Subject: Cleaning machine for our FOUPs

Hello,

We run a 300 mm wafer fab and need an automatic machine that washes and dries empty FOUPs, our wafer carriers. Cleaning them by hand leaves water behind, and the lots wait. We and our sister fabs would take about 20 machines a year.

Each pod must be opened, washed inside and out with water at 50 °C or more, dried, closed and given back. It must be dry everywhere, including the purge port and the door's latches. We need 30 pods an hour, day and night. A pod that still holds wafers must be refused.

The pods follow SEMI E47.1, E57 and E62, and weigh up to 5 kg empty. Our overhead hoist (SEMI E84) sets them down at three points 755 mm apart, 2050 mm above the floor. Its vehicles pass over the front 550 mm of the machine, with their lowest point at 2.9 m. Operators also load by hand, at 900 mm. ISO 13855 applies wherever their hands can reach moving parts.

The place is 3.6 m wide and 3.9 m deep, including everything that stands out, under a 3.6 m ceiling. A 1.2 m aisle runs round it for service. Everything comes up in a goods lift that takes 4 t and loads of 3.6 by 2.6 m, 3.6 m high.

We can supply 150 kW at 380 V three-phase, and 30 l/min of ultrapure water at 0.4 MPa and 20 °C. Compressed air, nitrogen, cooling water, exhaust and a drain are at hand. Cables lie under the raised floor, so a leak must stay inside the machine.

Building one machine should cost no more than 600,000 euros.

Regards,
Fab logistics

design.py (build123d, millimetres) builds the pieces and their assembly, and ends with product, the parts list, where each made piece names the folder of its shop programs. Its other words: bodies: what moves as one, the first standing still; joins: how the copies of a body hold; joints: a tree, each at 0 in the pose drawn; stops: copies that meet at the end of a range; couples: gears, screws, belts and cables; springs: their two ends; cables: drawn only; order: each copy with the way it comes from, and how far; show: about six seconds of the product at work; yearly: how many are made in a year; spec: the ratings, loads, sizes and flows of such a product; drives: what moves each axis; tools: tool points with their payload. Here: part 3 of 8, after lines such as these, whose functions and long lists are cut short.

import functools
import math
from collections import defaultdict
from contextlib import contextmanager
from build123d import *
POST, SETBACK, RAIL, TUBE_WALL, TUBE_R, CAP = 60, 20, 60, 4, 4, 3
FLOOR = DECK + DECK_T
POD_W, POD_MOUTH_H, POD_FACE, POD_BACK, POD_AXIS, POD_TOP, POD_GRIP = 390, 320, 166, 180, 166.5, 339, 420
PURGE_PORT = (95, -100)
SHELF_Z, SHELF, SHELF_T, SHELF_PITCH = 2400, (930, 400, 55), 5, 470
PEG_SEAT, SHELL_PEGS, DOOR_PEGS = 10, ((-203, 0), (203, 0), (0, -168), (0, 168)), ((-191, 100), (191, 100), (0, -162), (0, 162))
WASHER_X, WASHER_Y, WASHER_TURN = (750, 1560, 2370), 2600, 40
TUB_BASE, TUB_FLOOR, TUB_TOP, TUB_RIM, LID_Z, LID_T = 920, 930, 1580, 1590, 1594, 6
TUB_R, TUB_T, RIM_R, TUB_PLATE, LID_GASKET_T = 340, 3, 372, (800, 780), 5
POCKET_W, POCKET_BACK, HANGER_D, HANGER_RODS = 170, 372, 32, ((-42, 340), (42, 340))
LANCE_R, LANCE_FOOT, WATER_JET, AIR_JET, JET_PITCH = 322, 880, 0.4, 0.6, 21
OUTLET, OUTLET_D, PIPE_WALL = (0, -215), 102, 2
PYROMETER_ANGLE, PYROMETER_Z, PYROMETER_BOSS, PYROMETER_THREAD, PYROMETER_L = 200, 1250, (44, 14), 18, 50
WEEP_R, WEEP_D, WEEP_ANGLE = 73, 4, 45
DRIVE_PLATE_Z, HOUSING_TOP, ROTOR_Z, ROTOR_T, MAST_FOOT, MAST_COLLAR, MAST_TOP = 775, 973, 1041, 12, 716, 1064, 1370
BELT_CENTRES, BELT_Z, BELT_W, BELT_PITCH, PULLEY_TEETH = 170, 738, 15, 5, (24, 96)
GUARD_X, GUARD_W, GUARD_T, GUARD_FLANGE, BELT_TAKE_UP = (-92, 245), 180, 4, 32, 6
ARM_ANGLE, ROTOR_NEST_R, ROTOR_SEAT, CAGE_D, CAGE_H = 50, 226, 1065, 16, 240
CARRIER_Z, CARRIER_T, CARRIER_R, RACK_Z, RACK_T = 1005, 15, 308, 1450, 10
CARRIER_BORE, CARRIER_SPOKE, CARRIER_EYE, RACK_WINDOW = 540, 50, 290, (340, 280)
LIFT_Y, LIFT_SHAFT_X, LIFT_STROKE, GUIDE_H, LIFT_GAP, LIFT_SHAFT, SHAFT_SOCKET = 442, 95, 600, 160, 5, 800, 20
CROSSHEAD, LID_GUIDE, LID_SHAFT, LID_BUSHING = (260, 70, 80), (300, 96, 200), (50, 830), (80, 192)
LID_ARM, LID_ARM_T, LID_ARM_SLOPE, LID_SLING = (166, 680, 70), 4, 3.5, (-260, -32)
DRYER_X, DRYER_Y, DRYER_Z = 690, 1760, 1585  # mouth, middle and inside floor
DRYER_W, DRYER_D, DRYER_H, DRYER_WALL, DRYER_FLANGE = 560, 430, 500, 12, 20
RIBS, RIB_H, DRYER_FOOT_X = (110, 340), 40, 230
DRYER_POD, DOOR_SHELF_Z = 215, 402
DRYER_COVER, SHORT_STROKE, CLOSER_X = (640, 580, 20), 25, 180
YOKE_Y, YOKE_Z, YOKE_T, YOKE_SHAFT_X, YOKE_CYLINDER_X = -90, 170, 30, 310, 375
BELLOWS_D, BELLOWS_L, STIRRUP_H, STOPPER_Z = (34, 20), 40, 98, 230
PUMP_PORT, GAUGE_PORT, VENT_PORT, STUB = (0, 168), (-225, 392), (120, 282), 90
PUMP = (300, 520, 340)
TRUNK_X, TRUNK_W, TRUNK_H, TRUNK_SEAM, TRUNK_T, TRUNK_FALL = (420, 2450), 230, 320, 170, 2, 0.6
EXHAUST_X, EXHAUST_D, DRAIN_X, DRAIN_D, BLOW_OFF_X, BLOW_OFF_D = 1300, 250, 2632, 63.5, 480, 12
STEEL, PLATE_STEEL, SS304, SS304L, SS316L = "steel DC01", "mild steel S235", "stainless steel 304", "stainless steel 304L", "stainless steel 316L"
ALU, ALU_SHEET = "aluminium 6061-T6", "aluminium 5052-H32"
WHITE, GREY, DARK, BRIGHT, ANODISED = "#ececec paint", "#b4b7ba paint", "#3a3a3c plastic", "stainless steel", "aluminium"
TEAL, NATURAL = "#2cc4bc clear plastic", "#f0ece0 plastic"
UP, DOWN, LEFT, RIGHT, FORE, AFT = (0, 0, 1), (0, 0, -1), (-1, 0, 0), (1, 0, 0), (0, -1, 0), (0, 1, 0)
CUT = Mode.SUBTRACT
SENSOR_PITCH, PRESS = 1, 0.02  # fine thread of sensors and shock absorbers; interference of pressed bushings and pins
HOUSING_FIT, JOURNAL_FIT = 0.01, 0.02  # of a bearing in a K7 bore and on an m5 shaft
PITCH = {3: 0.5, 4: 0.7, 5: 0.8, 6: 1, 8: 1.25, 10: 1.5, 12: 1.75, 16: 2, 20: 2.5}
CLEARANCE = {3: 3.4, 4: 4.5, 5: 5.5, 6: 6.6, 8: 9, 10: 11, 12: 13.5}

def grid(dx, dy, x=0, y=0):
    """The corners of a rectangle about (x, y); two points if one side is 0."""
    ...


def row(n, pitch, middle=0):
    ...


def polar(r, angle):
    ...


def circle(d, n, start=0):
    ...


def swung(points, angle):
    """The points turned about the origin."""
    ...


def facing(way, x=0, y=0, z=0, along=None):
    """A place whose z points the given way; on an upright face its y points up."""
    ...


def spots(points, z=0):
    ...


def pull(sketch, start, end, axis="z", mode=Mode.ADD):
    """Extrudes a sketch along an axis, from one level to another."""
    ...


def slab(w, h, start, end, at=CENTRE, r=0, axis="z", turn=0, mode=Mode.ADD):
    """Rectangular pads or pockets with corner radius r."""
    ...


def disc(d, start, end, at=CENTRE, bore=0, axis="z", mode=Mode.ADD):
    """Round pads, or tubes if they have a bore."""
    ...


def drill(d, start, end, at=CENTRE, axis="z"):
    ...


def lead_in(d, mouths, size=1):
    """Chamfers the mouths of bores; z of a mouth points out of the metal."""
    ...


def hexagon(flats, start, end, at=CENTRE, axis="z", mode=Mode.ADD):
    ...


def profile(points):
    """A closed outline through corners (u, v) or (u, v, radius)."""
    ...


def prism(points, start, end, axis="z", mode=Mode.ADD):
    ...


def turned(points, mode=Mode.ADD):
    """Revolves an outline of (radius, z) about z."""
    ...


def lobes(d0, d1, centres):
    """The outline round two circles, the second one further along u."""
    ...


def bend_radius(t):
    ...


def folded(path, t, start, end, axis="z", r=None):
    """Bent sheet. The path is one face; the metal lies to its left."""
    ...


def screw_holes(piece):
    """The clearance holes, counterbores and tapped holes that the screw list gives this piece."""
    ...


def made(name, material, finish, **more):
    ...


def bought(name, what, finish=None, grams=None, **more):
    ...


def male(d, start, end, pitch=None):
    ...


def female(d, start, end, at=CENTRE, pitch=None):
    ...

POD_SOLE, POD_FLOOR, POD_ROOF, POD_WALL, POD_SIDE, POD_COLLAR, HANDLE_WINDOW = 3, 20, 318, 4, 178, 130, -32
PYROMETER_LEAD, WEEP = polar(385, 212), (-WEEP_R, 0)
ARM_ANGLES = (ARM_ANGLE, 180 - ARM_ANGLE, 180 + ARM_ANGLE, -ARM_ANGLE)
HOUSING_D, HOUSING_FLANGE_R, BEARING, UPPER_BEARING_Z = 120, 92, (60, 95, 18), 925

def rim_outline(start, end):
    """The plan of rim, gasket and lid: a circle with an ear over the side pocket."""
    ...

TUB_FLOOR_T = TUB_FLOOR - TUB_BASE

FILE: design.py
@bought("Mast lamp", "infrared lamp in sealed quartz jacket, leads through its M12 base with O-ring, 230 V 500 W", "#f0c8a0 plastic", 140, threads=male(12, 0, -8))
def make_mast_lamp():
    with BuildPart() as lamp:
        turned([(0, -8), (6, -8), (6, 0), (10, 0), (10, 270, 8), (0, 270)])
        hexagon(22, 0, 10)
    return lamp.part


@bought("Tub thermostat", "thermostat with Pt100 and separate manual-reset thermal cut-out 110 C, 316L stem, M12 with O-ring, 24 V", BRIGHT, 180, threads=male(12, 0, TUB_FLOOR_T))
def make_tub_thermostat():
    """The cut-out behind the pyrometer: its stem stands in a lamp's window, where no pod shades it."""
    with BuildPart() as thermostat:
        turned([(0, -50), (9, -50), (9, 0), (6, 0), (6, TUB_FLOOR_T), (3, TUB_FLOOR_T), (3, 250, 2), (0, 250)])
        hexagon(19, -10, 0)
    return thermostat.part


@made("Pyrometer boss", SS316L, BRIGHT, threads=female(PYROMETER_THREAD, -PYROMETER_BOSS[1], 0, pitch=1.5))
def make_pyrometer_boss():
    """Seal welded from inside, flush with the tub's wall."""
    with BuildPart() as boss:
        disc(PYROMETER_BOSS[0], -PYROMETER_BOSS[1], 0, bore=PYROMETER_THREAD)
    return boss.part


PYROMETER_PURGE = (0, -22, 16)


@bought("Pod pyrometer", "infrared pyrometer 8-14 um, 316L, M18x1.5 with O-ring, air-purged window, 4-20 mA and limit contact 90 C, 24 V", BRIGHT, 150, threads=male(PYROMETER_THREAD, 0, -12, 1.5))
def make_pod_pyrometer():
    """Looks at the turning shell's flank, and so reads the plastic that both the wall lamps and the mast lamps heat."""
    with BuildPart() as head:
        turned([(0, -11), (6, -11), (7, -12), (PYROMETER_THREAD / 2, -12), (PYROMETER_THREAD / 2, 0), (11, 0), (11, PYROMETER_L, 3), (0, PYROMETER_L)])
        hexagon(24, 0, 8)
        disc(8, PYROMETER_PURGE[1], 0, [PYROMETER_PURGE[::2]], axis="y")
    return head.part


HOUSING_R, HOUSING_ENDS, SEAT_R, THROAT_R = HOUSING_D / 2, (DRIVE_PLATE_Z - TUB_FLOOR, HOUSING_TOP - TUB_FLOOR), (BEARING[1] - HOUSING_FIT) / 2, BEARING[1] / 2 - 4


def bearing_seat(mouth, shoulder):
    return [(SEAT_R + 0.6, mouth), (SEAT_R, mouth + math.copysign(1.5, shoulder - mouth)), (SEAT_R, shoulder), (THROAT_R, shoulder)]


HOUSING_LOWER = [(HOUSING_R - 0.5, HOUSING_ENDS[0]), (HOUSING_R, HOUSING_ENDS[0] + 0.5), (HOUSING_R, 0), (HOUSING_FLANGE_R, 0)]
HOUSING_UPPER = [(HOUSING_R - 8, HOUSING_ENDS[1]), (HOUSING_R, HOUSING_ENDS[1] - 4), (HOUSING_R, 22), (HOUSING_FLANGE_R, 18)]
LOWER_SEAT, UPPER_SEAT = bearing_seat(HOUSING_ENDS[0], HOUSING_ENDS[0] + BEARING[2]), bearing_seat(HOUSING_ENDS[1], UPPER_BEARING_Z - TUB_FLOOR)
WEEP_L = (WEEP_R - SEAT_R) / math.sin(math.radians(WEEP_ANGLE)) + WEEP_D


@made("Spindle housing", SS316L, BRIGHT)
def make_spindle_housing():
    """The origin is on the tub's floor. Each bearing stands against a shoulder, and the spindle draws the two together. The room between the seals drains through the flange."""
    with BuildPart() as housing:
        turned([*HOUSING_LOWER, *HOUSING_UPPER[::-1], *UPPER_SEAT, *LOWER_SEAT[::-1]])
        with Locations(Pos(*WEEP) * Rot(0, WEEP_ANGLE, 0)):
            Cylinder(WEEP_D / 2, 2 * WEEP_L, mode=CUT)
        screw_holes("Spindle housing")
    return housing.part


@bought("Housing O-ring", "ORING 165x3", material="rubber FKM")
def make_housing_o_ring():
    with BuildPart() as ring:
        Torus(84, 1.5)
    return ring.part


RACE_D, RACE_W, RACE_PLAY = 67, 10, 0.04  # the balls in the inner ring's groove, which carry the rotor's weight


@bought("Bearing outer ring", "BEARING 6012")
def make_bearing_outer_ring():
    with BuildPart() as ring:
        disc(BEARING[1], 0, BEARING[2], bore=84)
        disc(84, 0.3, BEARING[2] - 0.3, bore=71.3)
        disc(84, *row(2, RACE_W - RACE_PLAY, BEARING[2] / 2), bore=RACE_D + 0.1)
    return ring.part


@bought("Bearing inner ring", "BEARING 6012")
def make_bearing_inner_ring():
    with BuildPart() as ring:
        disc(71.2, 0, BEARING[2], bore=BEARING[0])
        disc(BEARING[1], *row(2, RACE_W, BEARING[2] / 2), bore=RACE_D, mode=CUT)
    return ring.part


@bought("Spindle seal", "flush-faced PTFE lip shaft seal 70 x 95 x 10, 316L case", DARK, 90)
def make_spindle_seal():
    """Its face is shut, so that no water stands in it."""
    with BuildPart() as seal:
        turned([(BEARING[1] / 2 + 0.03, 0), (BEARING[1] / 2 + 0.03, 10), (35.02, 10), (35.02, 9), (37, 0)])
    return seal.part


WEEP_UNION_L = 22


@bought("Weep union", "stainless push-in union M8x1 with inside hexagon, for a tube of 6", BRIGHT, 12, threads=male(8, 0, -7, SENSOR_PITCH))
def make_weep_union():
    with BuildPart() as union:
        turned([(0, -7), (4, -7), (4, 0), (6, 0), (6, WEEP_UNION_L, 1), (0, WEEP_UNION_L)])
        hexagon(WEEP_D, -7, 6, mode=CUT)
        drill(6, 6, WEEP_UNION_L)
    return union.part


SPINDLE_BORE, JOURNAL_R, SEAL_R, RELIEF_W, RELIEF_DEEP = 44, (BEARING[0] + JOURNAL_FIT) / 2, 35, 2.5, 0.3
SPINDLE_FOOT, SPINDLE_FACE = (z - UPPER_BEARING_Z - BEARING[2] for z in (BELT_Z - 5, ROTOR_Z))
PULLEY_SEAT_R, LOWER_JOURNAL_R, WAIST_R = JOURNAL_R - 0.025, JOURNAL_R - 0.005, JOURNAL_R - 0.5  # h8, k5, and free between the bearings
LOWER_JOURNAL = row(2, BEARING[2], DRIVE_PLATE_Z - UPPER_BEARING_Z - BEARING[2] / 2)
MAST_BUSH, NOSE_R = (46, 20), 31  # the nose's face is the counterface of the V-ring
SPINDLE_SHANK = [(JOURNAL_R - 1, SPINDLE_FOOT), (PULLEY_SEAT_R, SPINDLE_FOOT + 2), (PULLEY_SEAT_R, LOWER_JOURNAL[0]), *((LOWER_JOURNAL_R, z) for z in LOWER_JOURNAL),
                 (WAIST_R, LOWER_JOURNAL[1] + 3), (WAIST_R, -BEARING[2] - 3), (JOURNAL_R, -BEARING[2]), (JOURNAL_R, 0),
                 (SEAL_R - 1, 0), (SEAL_R, 3), (SEAL_R, SPINDLE_FACE - 16, 3), (55, SPINDLE_FACE - 16)]
BUSH_SEAT = [(r, SPINDLE_FACE + ROTOR_T - deep) for r, deep in ((MAST_BUSH[0] / 2 + 0.4, 0), (MAST_BUSH[0] / 2, 1), (MAST_BUSH[0] / 2, MAST_BUSH[1] + 2), (SPINDLE_BORE / 2, MAST_BUSH[1] + 2))]
SPINDLE_NOSE = [(NOSE_R - 0.5, SPINDLE_FACE + ROTOR_T), (NOSE_R, SPINDLE_FACE + ROTOR_T - 1), (NOSE_R, SPINDLE_FACE), (55, SPINDLE_FACE)]


@made("Spindle", SS316L, BRIGHT)
def make_spindle():
    """Hollow, for the mast; the origin is the shoulder that stands on the upper bearing. The seals run on a ground layer of chromium oxide."""
    with BuildPart() as spindle:
        turned([(SPINDLE_BORE / 2, SPINDLE_FOOT), *SPINDLE_SHANK, *SPINDLE_NOSE[::-1], *BUSH_SEAT])
        disc(2 * SEAL_R, -RELIEF_W, 0, bore=2 * (JOURNAL_R - RELIEF_DEEP), mode=CUT)  # the grinding wheel runs out here
        screw_holes("Spindle")
    return spindle.part


@bought("Mast bush", "dry-running PEEK plain bush 40 x 46 x 20", "#c8b08a plastic", 11, material="PEEK")
def make_mast_bush():
    """In the spindle's nose; it centres the mast right under the seal."""
    with BuildPart() as bush:
        disc(MAST_BUSH[0] + 0.08, 0, MAST_BUSH[1], bore=2 * MAST_R + 0.2)
    return bush.part


GUARD_MIDDLE, GUARD_L = sum(GUARD_X) / 2, GUARD_X[1] - GUARD_X[0]
MOTOR_PILOT, MOTOR_CIRCLE = 70, 90
MOTOR_SCREWS = [(BELT_CENTRES + x, y) for x, y in circle(MOTOR_CIRCLE, 4)]
# Length, width, y and corner radius of the slots for the pilot, for the two screws in line with it, and for the screw on each side
MOTOR_SLOTS = [(span + w + BELT_TAKE_UP, w, y, r) for span, w, y, r in (
    (0, MOTOR_PILOT + 0.4, 0, 32), (MOTOR_CIRCLE, CLEARANCE[6], 0, 3), *((0, CLEARANCE[6], y, 3) for y in row(2, MOTOR_CIRCLE)))]


@made("Drive plate", ALU, ANODISED)
def make_drive_plate():
    """Closes the belt guard and carries the motor, which slides in its slots to tension the belt."""
    with BuildPart() as plate:
        slab(GUARD_L, GUARD_W + 2 * GUARD_FLANGE, -10, 0, [(GUARD_MIDDLE, 0)], r=8)
        drill(87, -10, 0)
        screw_holes("Drive plate")
        for long, w, y, r in MOTOR_SLOTS:
            slab(long, w, -10, 0, [(BELT_CENTRES, y)], r=r, mode=CUT)
    return plate.part


SERVO = "servo motor 750 W 230 V, 2.4 Nm, 3000 rpm, tapped flange 80, absolute encoder"


@bought("Spin motor", SERVO, "black paint", 2500)
def make_spin_motor():
    with BuildPart() as motor:
        slab(80, 80, 0, 100, r=4)
        slab(22, 22, 8, 100, grid(72, 72), r=4, mode=CUT)
        disc(66, 100, 122)
        disc(MOTOR_PILOT, -3, 0)
        drill(19.1, -3, 60)
        screw_holes("Spin motor")
    return motor.part


@bought("Spin motor shaft", SERVO, BRIGHT, 220)
def make_spin_motor_shaft():
    with BuildPart() as shaft:
        disc(19, -40, 60)
    return shaft.part


PULLEY_D = [teeth * BELT_PITCH / math.pi - 1.14 for teeth in PULLEY_TEETH]  # over the teeth of a 5M pulley


def pulley(stage, bore, hub, top):
    d = PULLEY_D[stage]
    disc(d, -1, BELT_W + 1)
    drill(3.2, -1, BELT_W + 1, circle(d - 1, PULLEY_TEETH[stage]))
    for z in (-3, BELT_W + 1):
        disc(d + 6, z, z + 2)
    disc(hub, BELT_W + 3, top)
    drill(bore, -3, top)


@bought("Motor pulley", "timing pulley 5M, 24 teeth, with keyless clamp bush 19", ANODISED, 110)
def make_motor_pulley():
    with BuildPart() as wheel:
        pulley(0, 19, 32, BELT_W + 10)
    return wheel.part


@bought("Spindle pulley", "timing pulley 5M, 96 teeth, with keyless clamp bush 60", ANODISED, 1100)
def make_spindle_pulley():
    with BuildPart() as wheel:
        pulley(1, BEARING[0], 70, DRIVE_PLATE_Z - BELT_Z)
    return wheel.part


@bought("Spin belt", "timing belt 660-5M-15", "black rubber", 40, material="rubber")
def make_spin_belt():
    small, large = PULLEY_D
    with BuildPart() as belt:
        pull(lobes(large + 4, small + 4, BELT_CENTRES), 0, BELT_W)
        pull(lobes(large, small, BELT_CENTRES), 0, BELT_W, mode=CUT)
    return belt.part


MAST_R, MAST_NOSE, MAST_BORE = 20, 6, 5
MANIFOLD_R, MANIFOLD_H, MANIFOLD_SEAT, ELBOW_SOCKET = 38, 24, (9, 1.15), 6
ELBOW_D, ELBOW_LEGS, ELBOW_BEND = 8, (40, 45), 20
MANIFOLD_PORT_Z = -GUARD_T - MANIFOLD_H / 2
MAST_ELBOWS = [Rot(0, 0, 90 * k) * Pos(MANIFOLD_R - ELBOW_SOCKET, 0, MAST_FOOT + MANIFOLD_PORT_Z) for k in range(4)]
MAST_BORES = circle(2 * (MAST_R - MAST_NOSE), 4)
COLLAR_D, COLLAR_H, COLLAR_BORE, LEAD_GROOVE, LAMP_SOCKETS = 104, 24, 2 * MAST_R + 0.2, (34, 6, 10), (12, 18)  # groove: radius, from, to; sockets: tapped and drilled depth
MAST_LAMP_CIRCLE, MAST_LEAD_Z = 74, MAST_COLLAR + sum(LEAD_GROOVE[1:]) / 2
MAST_LAMPS = circle(MAST_LAMP_CIRCLE, 2, 45)
GUARD_H = DRIVE_PLATE_Z - 10 - MAST_FOOT


@made("Belt guard", SS304, BRIGHT)
def make_belt_guard():
    """A flanged pan under belt and pulleys, whose floor carries the mast on its manifold. A key reaches the motor's screws through the slots, to tension the belt."""
    half, brim, r = GUARD_W / 2, GUARD_W / 2 + GUARD_FLANGE, bend_radius(GUARD_T)
    start, end = GUARD_X[0] + GUARD_T, GUARD_X[1] - GUARD_T
    with BuildPart() as guard:
        folded([(brim, GUARD_H), (half, GUARD_H), (half, 0), (-half, 0), (-half, GUARD_H), (-brim, GUARD_H)], GUARD_T, start + r, end - r, "x")
        folded([(end, GUARD_H - 1), (end, 0), (start, 0), (start, GUARD_H - 1)], GUARD_T, r - half, half - r, "y")
        drill(2 * MAST_R + 0.3, -GUARD_T, 0)
        slab(8 + BELT_TAKE_UP, 8, -GUARD_T, 0, MOTOR_SCREWS, r=3, mode=CUT)
        screw_holes("Belt guard")
    return guard.part


MANIFOLD_FOOT = -GUARD_T - MANIFOLD_H
MANIFOLD = [(MAST_R - 0.3, 0), (MAST_R, -0.5), (MAST_R, -GUARD_T), (MANIFOLD_R, -GUARD_T)]


@made("Mast manifold", SS316L, BRIGHT, threads=female(8, MANIFOLD_FOOT, MANIFOLD_FOOT + 7, pitch=SENSOR_PITCH))
def make_mast_manifold():
    """Leads the mast's four bores out to elbows a quarter turn apart. It unscrews downward with its hoses on, which frees guard and belt."""
    with BuildPart() as block:
        turned([(0, 0), *MANIFOLD, (MANIFOLD_R, MANIFOLD_FOOT), (0, MANIFOLD_FOOT)])
        drill(MAST_BORE, MANIFOLD_FOOT, 0)
        drill(8, MANIFOLD_FOOT, MANIFOLD_FOOT + 7)
        drill(MAST_BORE, MANIFOLD_PORT_Z - 3, 0, MAST_BORES)
        drill(MANIFOLD_SEAT[0], -MANIFOLD_SEAT[1], 0, MAST_BORES)
        for axis in "xy":
            for side in (-1, 1):
                drill(MAST_BORE - 0.5, side * (MAST_R - MAST_NOSE), side * MANIFOLD_R, [(0, MANIFOLD_PORT_Z)], axis)
                drill(ELBOW_D + 0.1, side * (MANIFOLD_R - ELBOW_SOCKET), side * MANIFOLD_R, [(0, MANIFOLD_PORT_Z)], axis)
        with Locations(*(Rot(0, 0, 90 * k) * facing(LEFT, MANIFOLD_R - ELBOW_SOCKET, 0, MANIFOLD_PORT_Z) for k in range(4))):
            Cone((ELBOW_D + 0.1) / 2, 0, 0.3 * ELBOW_D, align=(Align.CENTER, Align.CENTER, Align.MIN), mode=CUT)
        screw_holes("Mast manifold")
    return block.part


@made("Mast elbow", SS316L, BRIGHT)
def make_mast_elbow():
    """An 8 mm tube end for a hose's union, 100 from its neighbours."""
    with BuildPart() as elbow:
        with BuildLine(Plane.XZ):
            FilletPolyline((0, 0), (ELBOW_LEGS[0], 0), (ELBOW_LEGS[0], -ELBOW_LEGS[1]), radius=ELBOW_BEND)
        with BuildSketch(Plane.YZ):
            Circle(ELBOW_D / 2)
            Circle(MAST_BORE / 2, mode=CUT)
        sweep()
    return elbow.part


@bought("Manifold O-ring", "ORING 6x1.5", material="rubber EPDM")
def make_manifold_o_ring():
    with BuildPart() as ring:
        Torus(3.75, 0.75)
    return ring.part


@bought("Mast gland", "stainless cable gland M8x1 with silicone insert, for a lead of 4", BRIGHT, 8, threads=male(8, 0, -GUARD_T + 0.5, SENSOR_PITCH))
def make_mast_gland():
    with BuildPart() as gland:
        turned([(0, 0.5 - GUARD_T), (4, 0.5 - GUARD_T), (4, 0), (5, 0), (5, 13, 2), (0, 13)])
        for z in (0, 6):
            hexagon(11, z, z + 4)
        drill(4, -GUARD_T, 13)
    return gland.part


@made("Spray mast", SS316L, BRIGHT)
def make_spray_mast():
    """Two bores for water or steam along x and two for air along y, each sealed to the manifold by an O-ring; the lamps' leads climb the one in the middle."""
    long, off = MAST_TOP - MAST_FOOT, MAST_R - MAST_NOSE
    crown, lowest = long - MAST_NOSE, MAST_COLLAR + COLLAR_H + 9 - MAST_FOOT
    with BuildPart() as mast:
        turned([(0, 0), (MAST_R, 0), (MAST_R, long, MAST_NOSE), (0, long)])
        drill(MAST_BORE, 0, crown, MAST_BORES)
        with Locations(*spots(MAST_BORES, crown)):
            Cone(MAST_BORE / 2, 0, 0.3 * MAST_BORE, align=(Align.CENTER, Align.CENTER, Align.MIN), mode=CUT)
        drill(MAST_BORE, 0, MAST_LEAD_Z + 5 - MAST_FOOT)
        with Locations(Pos(0, 0, MAST_LEAD_Z - MAST_FOOT) * Rot(0, 0, 45) * Rot(0, 90, 0)):
            Cylinder(2, 2 * MAST_R, mode=CUT)
        for k in range(4):  # height and rise of the jets: down into the door's recess, a row that is staggered against the opposite one, and up at the shell's back
            jets = [(lowest, -10), *((lowest + 4 + JET_PITCH * (n + k // 2 / 2), 0) for n in range(12)), *((crown - 3, rise + 10 * (k // 2)) for rise in (20, 45, 75))]
            fine = [] if k % 2 else jets[:-1]  # the steepest water jet is too deep for the finer drill
            for d, some in ((WATER_JET, fine), (AIR_JET, jets[len(fine):]))[k % 2:]:
                with Locations(*(Rot(0, 0, 90 * k) * Pos(off, 0, z) * Rot(0, 90 - rise, 0) for z, rise in some)):
                    Cylinder(d / 2, 2 * MAST_NOSE, align=(Align.CENTER, Align.CENTER, Align.MIN), mode=CUT)
        screw_holes("Spray mast")
    return mast.part


@made("Mast collar", SS316L, BRIGHT, threads=female(12, COLLAR_H, COLLAR_H - LAMP_SOCKETS[0], MAST_LAMPS))
def make_mast_collar():
    """Seal welded to the mast at both faces. The lamps shut its blind sockets, and their leads reach the mast's cross hole through the dry groove in its bore."""
    with BuildPart() as collar:
        disc(COLLAR_D, 0, COLLAR_H, bore=COLLAR_BORE)
        drill(2 * LEAD_GROOVE[0], *LEAD_GROOVE[1:])
        for d, deep in zip((12, 12 - PITCH[12]), LAMP_SOCKETS):
            drill(d, COLLAR_H - deep, COLLAR_H, MAST_LAMPS)
    return collar.part


@bought("Mast seal", "FKM V-ring seal VS-40, fitted width 11", "black rubber", 6, material="rubber FKM")
def make_mast_seal():
    """Stretched on the mast under its collar; the lip runs on the spindle's nose, and shuts the belt's dust out of the tub."""
    high = MAST_COLLAR - ROTOR_Z - ROTOR_T
    with BuildPart() as seal:
        turned([(MAST_R + r, z) for r, z in ((0, high), (0, 3.5), (4.5, -0.3), (5, 0.5), (2, 3.5), (5, 3.5), (5, 6), (2.5, high))])
    return seal.part


SECTORS, SECTOR_R, SECTOR_T, SECTOR_TOP, SECTOR_PLAY = 6, LANCE_R - 12, 2, 41, 1
SECTOR_LEGS, SECTOR_LEG_W, SECTOR_NOTCH, SECTOR_NOTCH_R = (HOUSING_FLANGE_R + SECTOR_PLAY, TUB_R - 3), 70, (40, 20), 218


@made("Perforated floor", SS316L, BRIGHT)
def make_perforated_floor():
    """One of six loose sectors, each on two legs between the spindle housing and the wall. It lifts out between the rotor's arms; the notches pass the nests."""
    (inner, outer), half, low = SECTOR_LEGS, 180 / SECTORS, SECTOR_TOP - SECTOR_T
    knee, apex = inner + SECTOR_T + bend_radius(SECTOR_T) + 2, SECTOR_PLAY / math.sin(math.radians(half))
    edge = [(x, (x - apex) * math.tan(math.radians(half))) for x in (knee, TUB_R)]
    with BuildPart() as sector:
        disc(2 * SECTOR_R, low, SECTOR_TOP)
        prism(edge + [(x, -y) for x, y in edge[::-1]], low, SECTOR_TOP, mode=Mode.INTERSECT)
        folded([(outer, 0), (outer, SECTOR_TOP), (inner, SECTOR_TOP), (inner, 0)], SECTOR_T, -SECTOR_LEG_W / 2, SECTOR_LEG_W / 2, "y")
        drill(14, low, SECTOR_TOP, [polar(120 + 42 * ring, angle) for ring in range(5) for angle in row(2 + ring, 2 * half / (2 + ring))])
        for angle in (-half, half):
            slab(*SECTOR_NOTCH, low, SECTOR_TOP, [polar(SECTOR_NOTCH_R, angle)], r=6, turn=angle, mode=CUT)
    return sector.part


ROTOR_ARM_W = 40


@made("Rotor", SS316L, BRIGHT)
def make_rotor():
    with BuildPart() as rotor:
        disc(140, 0, ROTOR_T)
        for angle in ARM_ANGLES[:2]:
            slab(2 * (ROTOR_NEST_R + 20), ROTOR_ARM_W, 0, ROTOR_T, r=4, turn=angle)
        drill(2 * NOSE_R + 0.2, 0, ROTOR_T)
        drill(CAGE_D + 0.2, 0, ROTOR_T, [polar(ROTOR_NEST_R, angle) for angle in ARM_ANGLES])
        screw_holes("Rotor")
    return rotor.part


NEST, NEST_AT, NEST_GROOVE, NEST_WALL, NEST_PLAY, NEST_LEAD = (54, 106, 5), (-3, -25), (ROTOR_ARM_W + 0.3, 4), 20, 1, 5
NEST_TOP = ROTOR_SEAT + NEST_WALL - ROTOR_Z - ROTOR_T
NEST_SCREW, BEAD_ROOM = (-21, -10), (24, 4)


def nest_corner(hand=1):
    """One corner of the pod's mouth with its play, seen from the post, with x along the arm."""
    x, y = POD_W / 2 + NEST_PLAY, POD_MOUTH_H / 2 + NEST_PLAY
    corners = swung([(x, y), (x - 135, y), (x, y - 135)], -ARM_ANGLE)
    return [(u - ROTOR_NEST_R, hand * v, r) for (u, v), r in zip(corners, (30 + NEST_PLAY, 10, 10))]


@made("Rotor nest", "PVDF", NATURAL)
def make_rotor_nest():
    """Straddles the end of a rotor arm, and leads one corner of the pod's mouth in."""
    with BuildPart() as nest:
        slab(6 * NEST[0], 4 * NEST[1], -NEST_GROOVE[1], NEST_TOP)
        prism(nest_corner(), NEST_TOP - NEST_WALL, NEST_TOP, mode=CUT)
        chamfer(nest.faces().sort_by(Axis.Z)[-1].inner_wires()[0].edges(), NEST_LEAD)
        slab(*NEST[:2], -NEST_GROOVE[1], NEST_TOP, [NEST_AT], r=NEST[2], mode=Mode.INTERSECT)
        slab(2 * NEST[0], NEST_GROOVE[0], -NEST_GROOVE[1], 0, mode=CUT)
        drill(CAGE_D + 0.25, 0, NEST_TOP)
        drill(BEAD_ROOM[0], 0, BEAD_ROOM[1])
        drill(6, 0, NEST_TOP, [NEST_SCREW])
    return nest.part


@made("Mirrored rotor nest", "PVDF", NATURAL)
def make_mirrored_rotor_nest():
    with BuildPart() as nest:
        mirror(make_rotor_nest(), Plane.XZ)
    return nest.part


CAGE_TIP = [(2, NEST_TOP - NEST_WALL + CAGE_H), (CAGE_D / 2, NEST_TOP - NEST_WALL + CAGE_H - 20)]


@made("Cage post", SS316L, BRIGHT)
def make_cage_post():
    """Four turn with the shell and reach above its centre of mass, so that unbalance can't tip a shell of any depth. Each is welded through its arm at both faces: 17 Nm give 43 MPa."""
    with BuildPart() as post:
        turned([(0, -ROTOR_T), (CAGE_D / 2, -ROTOR_T), *CAGE_TIP[::-1], (0, CAGE_TIP[0][1])])
    return post.part


SIDES = {"Left": 1, "Middle": 0, "Right": -1}  # each washer's carrier faces the robot


def hanger_tongue(t, reach):
    slab(130, reach, -t, 0, [(0, POCKET_BACK - 8 - reach / 2)], r=10)

@made("Left carrier", SS316L, BRIGHT)
@made("Middle carrier", SS316L, BRIGHT)
@made("Right carrier", SS316L, BRIGHT)
def make_carrier(side):
    """A stiff ring with four spokes for the pegs: its cross-shaped opening sinks past the rotor and leaves the shell on it."""
    with BuildPart() as carrier:
        disc(2 * CARRIER_R, -CARRIER_T, 0)
        hanger_tongue(CARRIER_T, 120)
        drill(CARRIER_BORE, -CARRIER_T, 0)
        for angle in row(4, 90, SIDES[side] * WASHER_TURN + 45):
            spoke = CARRIER_R - 10 - CARRIER_EYE / 2
            slab(spoke, CARRIER_SPOKE, -CARRIER_T, 0, [polar((CARRIER_EYE + spoke) / 2, angle)], r=10, turn=angle)
        screw_holes(f"{side} carrier")
    return carrier.part


@made("Left door rack", SS316L, BRIGHT)
@made("Middle door rack", SS316L, BRIGHT)
@made("Right door rack", SS316L, BRIGHT)
def make_door_rack(side):
    """An open frame, so that the fans reach the door from both sides. The hand passes between it and the lid with the door lifted off the pegs."""
    turn = SIDES[side] * WASHER_TURN
    with BuildPart() as rack:
        slab(424, 364, -RACK_T, 0, r=50, turn=turn)
        hanger_tongue(RACK_T, 260)
        slab(*RACK_WINDOW, -RACK_T, 0, r=40, turn=turn, mode=CUT)
        drill(HANGER_D + 0.2, -RACK_T, 0, HANGER_RODS)
        screw_holes(f"{side} door rack")
    return rack.part


@made("Hanger rod", SS316L, BRIGHT)
def make_hanger_rod():
    """Welded through both the lid and the back of its arm, which take its moment as a couple."""
    with BuildPart() as rod:
        disc(HANGER_D, CARRIER_Z - LID_Z, LID_T + LID_ARM[2] + 2)
    return rod.part


@made("Washer lid", SS316L, BRIGHT)
def make_washer_lid():
    with BuildPart() as lid:
        rim_outline(0, LID_T)
        drill(HANGER_D + 0.2, 0, LID_T, HANGER_RODS)
    return lid.part


@made("Lid arm", SS316L, BRIGHT)
def make_lid_arm():
    """A tapered channel that makes a closed beam with the lid; its back lies on z = 0, and the origin is on the crosshead."""
    (w, long, high), lean = LID_ARM, math.tan(math.radians(LID_ARM_SLOPE))
    knee = LID_ARM_T + bend_radius(LID_ARM_T) + 1
    with BuildPart() as arm:
        folded([(w / 2, -high - knee), (w / 2, 0), (-w / 2, 0), (-w / 2, -high - knee)], LID_ARM_T, -long, -knee * lean, "y")
        prism(swung([(0, 0), (knee, 0), (knee, -2 * high), (-2 * long, -2 * high), (-2 * long, -high), (0, -high)], -LID_ARM_SLOPE), -w / 2, w / 2, "x", CUT)
        drill(20, -w / 2, w / 2, [LID_SLING], "x")
        drill(HANGER_D + 0.8, -LID_ARM_T, 0, [(x, y - LIFT_Y + CROSSHEAD[1] / 2) for x, y in HANGER_RODS])
    return arm.part


@made("Lid crosshead", SS316L, BRIGHT)
def make_lid_crosshead():
    with BuildPart() as head:
        slab(*CROSSHEAD[:2], 0, CROSSHEAD[2], r=6)
        drill(LID_SHAFT[0] + 0.03, 0, SHAFT_SOCKET, grid(2 * LIFT_SHAFT_X, 0))
        screw_holes("Lid crosshead")
    return head.part


BUSHING, CYLINDER_NOSE, GUIDE_WAY, GUIDE_EDGE = (45, 123), (45, 28), 36, 4
NOSE_SEAT = female(CYLINDER_NOSE[0], -GUIDE_H / 2, -GUIDE_H / 2 + CYLINDER_NOSE[1] + 3, pitch=1.5)


def guide_bores(shafts):
    """A seat for the bushing of each shaft, the thread for the cylinder's nose and the way for its rod."""
    drill(GUIDE_WAY, -GUIDE_H / 2, GUIDE_H / 2, [*shafts, (0, 0)])
    drill(BUSHING[0] - PRESS, GUIDE_H / 2 - BUSHING[1], GUIDE_H / 2, shafts)
    lead_in(BUSHING[0] - PRESS, spots(shafts, GUIDE_H / 2))
    drill(CYLINDER_NOSE[0], -GUIDE_H / 2, -GUIDE_H / 2 + CYLINDER_NOSE[1] + 3)


LID_GUIDE_ENDS, CYLINDER_ROOM = (GUIDE_H / 2 - LID_GUIDE[2], GUIDE_H / 2), 76


@made("Lid guide", ALU, ANODISED, threads=NOSE_SEAT)
def make_lid_guide():
    (foot, top), shafts, seat = LID_GUIDE_ENDS, grid(2 * LIFT_SHAFT_X, 0), LID_BUSHING[0] - 2 * PRESS
    with BuildPart() as guide:
        slab(*LID_GUIDE[:2], foot, top, r=GUIDE_EDGE)
        drill(LID_SHAFT[0] + 6, foot, top, shafts)
        drill(seat, top - LID_BUSHING[1], top, shafts)
        lead_in(seat, spots(shafts, top))
        drill(GUIDE_WAY, foot, top)
        drill(CYLINDER_NOSE[0], foot, -GUIDE_H / 2 + CYLINDER_NOSE[1] + 3)
        drill(CYLINDER_ROOM, foot, -GUIDE_H / 2)
        screw_holes("Lid guide")
    return guide.part


@bought("Lid bushing", "long linear ball bushing 50 x 80 x 192, sealed, static moment 400 Nm", BRIGHT, 3600)
def make_lid_bushing():
    """Each of the two bears 105 Nm from the overhanging lid, and 210 Nm the other way while the gasket is squeezed."""
    with BuildPart() as bushing:
        disc(LID_BUSHING[0], 0, LID_BUSHING[1], bore=LID_SHAFT[0] + 0.04)
    return bushing.part


@bought("Lid shaft", "hardened stainless linear shaft 50 h6 x 830, end tapped M12", "chrome", 12600)
def make_lid_shaft():
    with BuildPart() as shaft:
        disc(LID_SHAFT[0], -LID_SHAFT[1], 0)
        chamfer(shaft.edges().filter_by(GeomType.CIRCLE), 1)
        screw_holes("Lid shaft")
    return shaft.part


@bought("Lift bushing", "long linear ball bushing 30 x 45 x 123, sealed", BRIGHT, 480)
def make_lift_bushing():
    with BuildPart() as bushing:
        disc(BUSHING[0], 0, BUSHING[1], bore=30.04)
    return bushing.part


@bought("Lift shaft", "hardened stainless linear shaft 30 h6 x 800, end tapped M12", "chrome", 4400)
def make_lift_shaft():
    with BuildPart() as shaft:
        disc(30, -LIFT_SHAFT, 0)
        chamfer(shaft.edges().filter_by(GeomType.CIRCLE), 1)
        screw_holes("Lift shaft")
    return shaft.part


LIFT = "round air cylinder, bore 63, stroke 600, nose M45, with rod lock and reed switches"
PISTON_TOP = -140 - LIFT_STROKE
CYLINDER_END = PISTON_TOP - 55
# Angle and height of the elbows for the rod side, the cap side and the rod lock, and of the two reed switches
LIFT_PORTS, LIFT_LOCK, LIFT_REEDS, LIFT_DRESS_R = ((0, -130), (135, CYLINDER_END + 10)), ((180, -60),), ((-25, PISTON_TOP - 15), (-45, -175)), 42


@bought("Lift cylinder", LIFT, ANODISED, 4200, threads=male(CYLINDER_NOSE[0], 0, CYLINDER_NOSE[1], 1.5))
def make_lift_cylinder():
    with BuildPart() as barrel:
        disc(CYLINDER_NOSE[0], 0, CYLINDER_NOSE[1])
        disc(74, -140, 0)
        disc(68, PISTON_TOP - 20, -140)
        disc(74, CYLINDER_END, PISTON_TOP - 20)
        for fittings, w, high in ((LIFT_PORTS + LIFT_LOCK, 12, 16), (LIFT_REEDS, 7, 26)):
            for angle, z in fittings:
                slab(14, w, z, z + high, [polar(LIFT_DRESS_R - 3, angle)], r=2, turn=angle)
        drill(63, PISTON_TOP - 30, PISTON_TOP + LIFT_STROKE)
        drill(20.1, -140, CYLINDER_NOSE[1])
    return barrel.part


@bought("Lift rod", LIFT, "chrome", 2400)
def make_lift_rod():
    with BuildPart() as rod:
        disc(62.9, PISTON_TOP - 30, PISTON_TOP)
        disc(20, PISTON_TOP, GUIDE_H + LIFT_GAP)
        screw_holes("Lift rod")
    return rod.part


# ================================================================ vacuum dryers
BOX_W, BOX_H, BOX_L = DRYER_W + 2 * DRYER_WALL, DRYER_H + 2 * DRYER_WALL, DRYER_D - DRYER_FLANGE
BOX_MIDDLE = (DRYER_D + DRYER_FLANGE) / 2
PROBE = (-PURGE_PORT[0], PEG_SEAT + POD_FACE - PURGE_PORT[1])
YOKE_GUIDE_Z = YOKE_Z - LIFT_GAP - GUIDE_H / 2


@made("Dryer floor", SS304L, BRIGHT)
def make_dryer_floor():
    with BuildPart() as plate:
        slab(BOX_W, BOX_L, -DRYER_WALL, 0, [(0, BOX_MIDDLE)])
        for d, port in ((38, PUMP_PORT), (4.5, VENT_PORT)):
            drill(d, -DRYER_WALL, 0, [port])
        screw_holes("Dryer floor")
    return plate.part


HOOD_BEND = 2 * DRYER_WALL


def box_outline(play=0):
    """The outside of floor and hood, about the middle of the mouth."""
    half, high, r = BOX_W / 2 + play, BOX_H / 2 + play, HOOD_BEND + DRYER_WALL + play
    return [(-half, -high), (half, -high), (half, high, r), (-half, high, r)]


@made("Dryer hood", SS304L, BRIGHT)
def make_dryer_hood():
    """Sides and roof are one bent plate, so that no seam lies over the pod. The gauge stands on a rear corner, and drains."""
    half, top = BOX_W / 2, DRYER_H + DRYER_WALL
    with BuildPart() as hood:
        folded([(half, 0), (half, top), (-half, top), (-half, 0)], DRYER_WALL, DRYER_FLANGE, DRYER_D, "y", HOOD_BEND)
        drill(KF[16][3], DRYER_H, top, [GAUGE_PORT])
    return hood.part


@made("Dryer back", SS304L, BRIGHT)
def make_dryer_back():
    with BuildPart() as plate:
        prism([(x, z + DRYER_H / 2, *r) for x, z, *r in box_outline()], 0, DRYER_WALL, "y")
        drill(14, 0, DRYER_WALL, [PROBE], "y")
    return plate.part


@made("Dryer flange", SS304L, BRIGHT)
def make_dryer_flange():
    with BuildPart() as flange:
        slab(DRYER_W + 100, DRYER_H + 100, 0, DRYER_FLANGE, [(0, DRYER_H / 2)], r=20, axis="y")
        slab(2 * YOKE_CYLINDER_X + 80, GUIDE_H, 0, DRYER_FLANGE, [(0, YOKE_GUIDE_Z)], r=10, axis="y")
        roots = [edge for edge in flange.edges().filter_by(Axis.Y) if abs(abs(edge.center().X) - DRYER_W / 2 - 50) + abs(abs(edge.center().Z - YOKE_GUIDE_Z) - GUIDE_H / 2) < 0.1]
        fillet(roots, 10)
        slab(DRYER_W, DRYER_H, 0, DRYER_FLANGE, [(0, DRYER_H / 2)], r=HOOD_BEND, axis="y", mode=CUT)
        screw_holes("Dryer flange")
    return flange.part


@made("Dryer rib", SS304L, BRIGHT)
def make_dryer_rib():
    with BuildPart() as rib:
        slab(BOX_W + 2 * RIB_H, BOX_H + 2 * RIB_H, -DRYER_WALL / 2, DRYER_WALL / 2, r=20)
        prism(box_outline(0.1), -DRYER_WALL / 2, DRYER_WALL / 2, mode=CUT)
        drill(18, -DRYER_WALL / 2, DRYER_WALL / 2, grid(BOX_W, 0, y=(BOX_H + RIB_H) / 2))  # for shackles
    return rib.part


@made("Dryer foot", SS304L, BRIGHT)
def make_dryer_foot():
    """One sole for both bearers; its cross bars are the flanges of the ribs under the floor."""
    with BuildPart() as foot:
        slab(RAIL, 340, 0, DRYER_WALL, grid(2 * DRYER_FOOT_X, 0), r=5)
        slab(2 * DRYER_FOOT_X, 30, 0, DRYER_WALL, [(0, y - BOX_MIDDLE) for y in RIBS])
        screw_holes("Dryer foot")
    return foot.part


@made("Door shelf", SS304L, BRIGHT)
def make_door_shelf():
    half = DRYER_W / 2
    with BuildPart() as shelf:
        folded([(-half, 25), (-half, -SHELF_T), (half, -SHELF_T), (half, 25)], SHELF_T, -182, 182, "y")
        slab(330, 270, -SHELF_T, 0, r=30, mode=CUT)
        screw_holes("Door shelf")
    return shelf.part


KF = {40: (55, 41.2, 44.5, 38), 16: (30, 17.2, 20, 16)}  # ISO 2861: rim, recess, tube and bore
KF_GAP = 3.9


def kf_outline(size, long):
    """Half the section of a KF flange, from its face."""
    rim, recess, tube, bore = (d / 2 for d in KF[size])
    back = 3 + (rim - tube) * math.tan(math.radians(15))
    return [(recess, 0), (rim, 0), (rim, 3), (tube, back), (tube, long), (bore, long), (bore, 2.5), (recess, 2.5)]


def kf_flange(size, z, way, long):
    """A KF flange with its face at z and its tube running the given way along z."""
    turned([(r, z + way * h) for r, h in kf_outline(size, long)])


@made("Pump stub", SS304L, BRIGHT)
@made("Gauge stub", SS304L, BRIGHT)
def make_kf_stub(size):
    with BuildPart() as stub:
        kf_flange(size, 0, 1, STUB)
    return stub.part


VENT_STUB = [(2.25, 0), (3.175, 0), (3.175, 20), (8, 25), (8, 35), (2.25, 35)]


@made("Vent stub", SS316L, BRIGHT)
def make_vent_stub():
    """Ends in a 6.35 weld end for the nitrogen line."""
    with BuildPart() as stub:
        turned(VENT_STUB)
    return stub.part


@bought("KF40 ring", "KF40 centring ring with FKM O-ring", BRIGHT, 20)
@bought("KF16 ring", "KF16 centring ring with FKM O-ring", BRIGHT, 6)
def make_kf_ring(size):
    rim, recess, _, bore = KF[size]
    with BuildPart() as ring:
        disc(recess - 0.2, -KF_GAP / 2 - 2, KF_GAP / 2 + 2, bore=bore)
        disc(rim - 2, -KF_GAP / 2, KF_GAP / 2, bore=bore)
    return ring.part


@bought("KF40 clamp jaw", "KF40 hinged clamp", ANODISED, 45)
@bought("KF16 clamp jaw", "KF16 hinged clamp", ANODISED, 25)
def make_kf_clamp_jaw(size):
    rim, inner = KF[size][0] / 2, KF[size][2] / 2 + 1.5
    wide, root = (3 + KF_GAP / 2 + (rim - r) * math.tan(math.radians(15)) for r in (inner, rim + 2))
    with BuildPart() as jaw:
        turned([(inner, -8), (rim + 7, -8), (rim + 7, 8), (inner, 8), (inner, wide), (rim + 2, root), (rim + 2, -root), (inner, -wide)])
        slab(14, 16, -6, 6, grid(2 * rim + 22, 0), r=2)
        split(bisect_by=Plane.XZ, keep=Keep.BOTTOM)
    return jaw.part


@bought("KF40 clamp screw jaw", "KF40 hinged clamp", ANODISED, 65)
@bought("KF16 clamp screw jaw", "KF16 hinged clamp", ANODISED, 35)
def make_kf_clamp_screw_jaw(size):
    with BuildPart() as jaw:
        add(make_kf_clamp_jaw(size))
        disc(11, 8, 26, [(KF[size][0] / 2 + 12, 0)], axis="y")
    return jaw.part


@bought("Vent valve", "block of two air-opened nitrogen diaphragm valves, weld end 6.35", BRIGHT, 450, material=SS316L)
def make_vent_valve():
    with BuildPart() as valve:
        disc(6.35, -15, 0)
        slab(30, 30, -85, -15, r=3)
        disc(30, 15, 55, grid(0, 34, y=-50), axis="x")
        disc(6.35, 15, 30, [(0, -67)], axis="y")
        drill(4.5, -85, 0)
        drill(4.5, 0, 30, [(0, -67)], "y")
    return valve.part


GAS_FILTER_L = 84


@bought("Nitrogen filter", "all-metal 316L in-line gas filter 0.003 micron, weld ends 6.35", BRIGHT, 70, material=SS316L)
def make_nitrogen_filter():
    """Behind the valve, in the branch to the probe."""
    with BuildPart() as case:
        disc(6.35, 0, GAS_FILTER_L)
        turned([(0, 18), (10, 18, 4), (10, GAS_FILTER_L - 18, 4), (0, GAS_FILTER_L - 18)])
        drill(4.5, 0, GAS_FILTER_L)
    return case.part


@bought("Vent diffuser", "weld-on 316L vent diffuser, sintered membrane 0.003 micron in a perforated guard", BRIGHT, 90, material=SS316L)
def make_vent_diffuser():
    """Filters the vent gas and lets it out slowly along the floor; it is lower than the pegs."""
    with BuildPart() as guard:
        turned([(22, 0), (26, 0), (26, 22, 4), (0, 22), (0, 20), (22, 20)])
        with Locations(*(Rot(0, 0, angle) * facing(RIGHT, z=12) for angle in range(0, 180, 30))):
            Cylinder(4.5, 60, mode=CUT)
    return guard.part


VALVE_L, TRAP_H = 130, 198
PUMP_INLET = FLOOR + PUMP[2] + TRAP_H
HOSE_L = DRYER_Z - DRYER_WALL - STUB - VALVE_L - 3 * KF_GAP - PUMP_INLET


@bought("Vacuum valve", "KF40 in-line vacuum valve, air opened, spring closed", ANODISED, 1500)
def make_vacuum_valve():
    with BuildPart() as valve:
        kf_flange(40, 0, -1, 30)
        kf_flange(40, -VALVE_L, 1, 30)
        slab(66, 66, 30 - VALVE_L, -30, r=8)
        disc(62, 33, 130, [(0, -VALVE_L / 2)], axis="y")
        drill(KF[40][3], -VALVE_L, 0)
    return valve.part


@bought("Vacuum hose", "KF40 corrugated stainless hose 600", BRIGHT, 560)
def make_vacuum_hose():
    with BuildPart() as hose:
        kf_flange(40, 0, 1, 30)
        kf_flange(40, HOSE_L, -1, 30)
        crests = row(int((HOSE_L - 70) / 10), 10, HOSE_L / 2)
        waves = [(r, z + rise) for z in crests for r, rise in ((22, -4), (26, -2), (26, 2), (22, 4))]
        turned([(KF[40][3] / 2, 30), (22, 30), *waves, (22, HOSE_L - 30), (KF[40][3] / 2, HOSE_L - 30)])
    return hose.part


@bought("Vacuum gauge", "Pirani gauge KF16, 24 V", "#3060a0 plastic", 120)
def make_vacuum_gauge():
    with BuildPart() as gauge:
        kf_flange(16, 0, -1, 25)
        slab(42, 42, -95, -25, r=6)
    return gauge.part


def cabinet(w, long, high):
    """A bought floor unit on a base plate that stands out at both ends."""
    slab(w, long + 60, 0, 5, r=6)
    slab(w, long, 5, high, r=12)


DRY_PUMP = "water-cooled dry vacuum pump 100 m3/h in a closed, fanless case on isolators, with condensate trap on its KF40 inlet, 380 V 2200 W"
PUMP_COOLING = ((60, 230), (60, 270))


def condensate_trap():
    """Drops run off a hood into the pot, which has a drain cock; the gas turns under the hood into the standpipe."""
    bore, foot, lid = KF[40][3] / 2, PUMP[2], TRAP_H - 30
    wall = [(bore, 0), (36, 0), (36, 14), (75, 14, 10), (75, lid, 10), (bore, lid), (bore, lid - 3), (72, lid - 3, 7), (72, 17, 7), (bore + 3, 17),
            (bore + 3, 125), (48, 116), (48, 119), (0, 138), (0, 125), (bore, 125)]
    turned([(r, foot + z, *corner) for r, z, *corner in wall])
    for axis in "xy":
        drill(22, -bore - 4, bore + 4, [(0, foot + 104)], axis)
    kf_flange(40, foot + TRAP_H, -1, TRAP_H - lid)
    disc(16, -100, -73, [(0, foot + 34)], axis="y")
    slab(6, 24, foot + 40, foot + 50, [(0, -90)], r=2)


@bought("Dry pump", DRY_PUMP, GREY, 97000)
def make_dry_pump():
    w, long, high = PUMP
    with BuildPart() as pump:
        slab(w + 60, long, 0, 5, [(0, 150)], r=6)
        disc(50, 5, 35, grid(w - 70, long - 90, y=150))
        slab(w, high - 35, 150 - long / 2, 150 + long / 2, [(0, (high + 35) / 2)], r=30, axis="y")
        disc(16, high, high + 20, PUMP_COOLING, bore=8)
        drill(KF[40][3], high - 30, high)
        disc(28, high, high + 30, [(0, 340)], bore=22)
        condensate_trap()
        screw_holes("Dry pump")
    return pump.part


@bought("Wall heater", "self-adhesive silicone heater mat 200 x 440, 230 V 600 W, with thermostat and thermal fuse", "#c8582c rubber", 260)
def make_wall_heater():
    with BuildPart() as mat:
        slab(200, 440, 0, 2, r=5)
    return mat.part


SEAL_PATH, SEAL_CORD, SEAL_GROOVE = (DRYER_W + 40, DRYER_H + 40, 36), 7, (12, 5.4)
SEAL_MOUTH = SEAL_GROOVE[0] - 2 * SEAL_GROOVE[1] / math.tan(math.radians(60))


@made("Dryer cover", SS304L, BRIGHT)
def make_dryer_cover():
    """A dovetail groove keeps the O-ring when the cover is open; the round entry vents it and lets the ring be lifted out."""
    root, deep, side = SEAL_GROOVE[0] / 2, SEAL_GROOVE[1], SEAL_PATH[0] / 2
    with BuildSketch() as path:
        RectangleRounded(*SEAL_PATH)
    with BuildPart() as cover:
        slab(*DRYER_COVER[:2], 0, DRYER_COVER[2], r=30)
        sweep(Plane.XZ * profile([(side - SEAL_MOUTH / 2, 0), (side + SEAL_MOUTH / 2, 0), (side + root, deep, 0.8), (side - root, deep, 0.8)]), path.wire(), mode=CUT)
        drill(2 * root + 0.5, 0, deep, [(0, -SEAL_PATH[1] / 2)])
        drill(14, 0, DRYER_COVER[2], [(0, STOPPER_Z - DRYER_H / 2)])
        screw_holes("Dryer cover")
    return cover.part


@bought("Cover O-ring", "FKM O-ring 700 x 7", "black rubber", 160, material="rubber FKM")
def make_cover_o_ring():
    with BuildSketch() as path:
        RectangleRounded(*SEAL_PATH)
    with BuildPart() as ring:
        with BuildSketch(Plane.XZ):
            with Locations((SEAL_PATH[0] / 2, 0)):
                Circle(SEAL_CORD / 2)
        sweep(path=path.wire())
    return ring.part


@made("Left yoke guide", ALU, ANODISED, threads=NOSE_SEAT)
@made("Right yoke guide", ALU, ANODISED, threads=NOSE_SEAT)
def make_yoke_guide(hand):
    """The origin is on the lift cylinder's axis; the leg reaches round the cover to the flange."""
    with BuildPart() as guide:
        prism([(40, -60, GUIDE_EDGE), (40, -YOKE_Y), (-45, -YOKE_Y), (-45, 38, 13), (-97, 38, GUIDE_EDGE), (-97, -60, GUIDE_EDGE)], -GUIDE_H / 2, GUIDE_H / 2)
        guide_bores([(YOKE_SHAFT_X - YOKE_CYLINDER_X, 0)])
        if hand == "Left":
            mirror(about=Plane.YZ, mode=Mode.REPLACE)
        screw_holes(f"{hand} yoke guide")
    return guide.part


@made("Cover yoke", ALU, ANODISED)
def make_cover_yoke():
    with BuildPart() as yoke:
        slab(2 * YOKE_CYLINDER_X + 50, 80, 0, YOKE_T, r=15)
        drill(30.03, 0, SHAFT_SOCKET, grid(2 * YOKE_SHAFT_X, 0))
        screw_holes("Cover yoke")
    return yoke.part


CLOSER = "guided air cylinder, bore 50, stroke 25, with reed switches"
CLOSER_SIZE, CLOSER_PLATE = (148, 64, 72), 12
CLOSER_FACE = CLOSER_PLATE + SHORT_STROKE


@bought("Closing cylinder", CLOSER, ANODISED, 2300)
def make_closing_cylinder():
    w, h, long = CLOSER_SIZE
    with BuildPart() as case:
        slab(w, h, CLOSER_FACE, CLOSER_FACE + long, r=3)
        drill(25.1, CLOSER_FACE, CLOSER_FACE + long, grid(110, 0))
        drill(20.1, CLOSER_FACE, CLOSER_FACE + long - 8)
        screw_holes("Closing cylinder")
    return case.part


@bought("Closing plate", CLOSER, BRIGHT, 1600)
def make_closing_plate():
    w, h, long = CLOSER_SIZE
    with BuildPart() as plate:
        slab(w + 44, h - 4, 0, CLOSER_PLATE, r=4)
        disc(25, CLOSER_PLATE, CLOSER_FACE + long, grid(110, 0))
        disc(20, CLOSER_PLATE, CLOSER_FACE + 35)
        screw_holes("Closing plate")
    return plate.part


@made("Bellows", SS316L, BRIGHT)
def make_bellows():
    with BuildPart() as bellows:
        disc(BELLOWS_D[0], 0, BELLOWS_L, bore=BELLOWS_D[1])
    return bellows.part


PUSHER_HEAD, PUSHER_RADII, PROBE_BORE = BELLOWS_L + 25, (5, 18), 5
TIP_T, TIP_SQUEEZE, TIP_GROOVE = 3, 0.5, (4.4, 4, 6)  # the groove: radius of its root, start and end
PROBE_REACH = DRYER_D + DRYER_WALL - DRYER_POD - POD_AXIS + POD_SOLE - TIP_T + TIP_SQUEEZE
PUSHER_THREAD = female(6, PUSHER_HEAD - 10, PUSHER_HEAD)
PROBE_INLET, PROBE_SOCKET, PROBE_STUB = BELLOWS_L + 6, 12, (6.35, 1, 40)


def pusher(reach):
    """A stem that reaches into the dryer, with the head that closes its bellows; the origin is on the outside of the wall."""
    stem, head = PUSHER_RADII
    turned([(0, -reach), (stem - 1, -reach), (stem, 1 - reach), (stem, BELLOWS_L), (head, BELLOWS_L), (head, PUSHER_HEAD), (0, PUSHER_HEAD)])
    drill(6, PUSHER_HEAD - 10, PUSHER_HEAD)


@made("Nitrogen probe", SS316L, BRIGHT, threads=PUSHER_THREAD)
def make_nitrogen_probe():
    (root, start, end), socket = TIP_GROOVE, PROBE_STUB[0] + 0.05
    with BuildPart() as probe:
        pusher(PROBE_REACH)
        disc(2 * PUSHER_RADII[0], start - PROBE_REACH, end - PROBE_REACH, bore=2 * root, mode=CUT)
        drill(PROBE_BORE, -PROBE_REACH, BELLOWS_L + 10)
        drill(4, -PUSHER_RADII[1], 0, [(0, PROBE_INLET)], "y")
        drill(socket, -PUSHER_RADII[1], -PROBE_SOCKET, [(0, PROBE_INLET)], "y")
        with Locations(Pos(0, -PROBE_SOCKET, PROBE_INLET) * Rot(-90, 0, 0)):
            Cone(socket / 2, 0, 0.3 * socket, align=(Align.CENTER, Align.CENTER, Align.MIN), mode=CUT)
    return probe.part


@made("Probe stub", SS316L, BRIGHT)
def make_probe_stub():
    """A 1/4 inch tube end for the nitrogen hose's union, socket welded into the probe's head."""
    d, wall, long = PROBE_STUB
    with BuildPart() as stub:
        disc(d, 0, long, bore=d - 2 * wall)
    return stub.part


@bought("Probe tip", "FKM purge nozzle cap 14 for a stem of 10", "black rubber", 2, material="rubber FKM")
def make_probe_tip():
    """Its face seals round the pod's purge port; its bead lies in the probe's groove."""
    (root, start, end), stem = TIP_GROOVE, PUSHER_RADII[0]
    with BuildPart() as tip:
        turned([(PROBE_BORE / 2, -TIP_T), (stem + 2, -TIP_T, 1.5), (stem + 2, end), (root, end), (root, start), (stem, start), (stem, 0), (PROBE_BORE / 2, 0)])
    return tip.part


@made("Pod stopper", SS316L, BRIGHT, threads=PUSHER_THREAD)
def make_pod_stopper():
    with BuildPart() as stopper:
        pusher(DRYER_COVER[2] + DRYER_POD + POD_AXIS - POD_TOP - 0.5)
    return stopper.part


@made("Pusher stirrup", SS304L, BRIGHT)
def make_pusher_stirrup():
    with BuildPart() as stirrup:
        folded([(52, 0), (52, STIRRUP_H), (-52, STIRRUP_H), (-52, 0)], 4, -24, 24, "y")
        drill(12, STIRRUP_H - 4, STIRRUP_H)
        screw_holes("Pusher stirrup")
    return stirrup.part


COMPACT = "compact air cylinder, bore 20, stroke 25, with reed switches"


@bought("Pusher cylinder", COMPACT, ANODISED, 130)
def make_pusher_cylinder():
    with BuildPart() as case:
        slab(36, 36, 0, 50, r=4)
        drill(20, 8, 16 + SHORT_STROKE)
        drill(10.1, 0, 8)
        screw_holes("Pusher cylinder")
    return case.part


@bought("Pusher rod", COMPACT, "chrome", 40, threads=male(6, PUSHER_HEAD - STIRRUP_H, PUSHER_HEAD - STIRRUP_H - 8))
def make_pusher_rod():
    end = PUSHER_HEAD - STIRRUP_H
    with BuildPart() as rod:
        turned([(0, end - 8), (3, end - 8), (3, end), (5, end), (5, 8), (9.95, 8), (9.95, 16), (0, 16)])
    return rod.part


# ================================================================ utilities
TRUNK_L, TRUNK_MIDDLE, TRUNK_Y = TRUNK_X[1] - TRUNK_X[0], sum(TRUNK_X) / 2, WASHER_Y + OUTLET[1]
EXHAUST_Z, DRAIN_Z = TRUNK_H - EXHAUST_D / 2 - 17, TRUNK_T + DRAIN_D / 2 - PIPE_WALL  # above the low end of the trunk
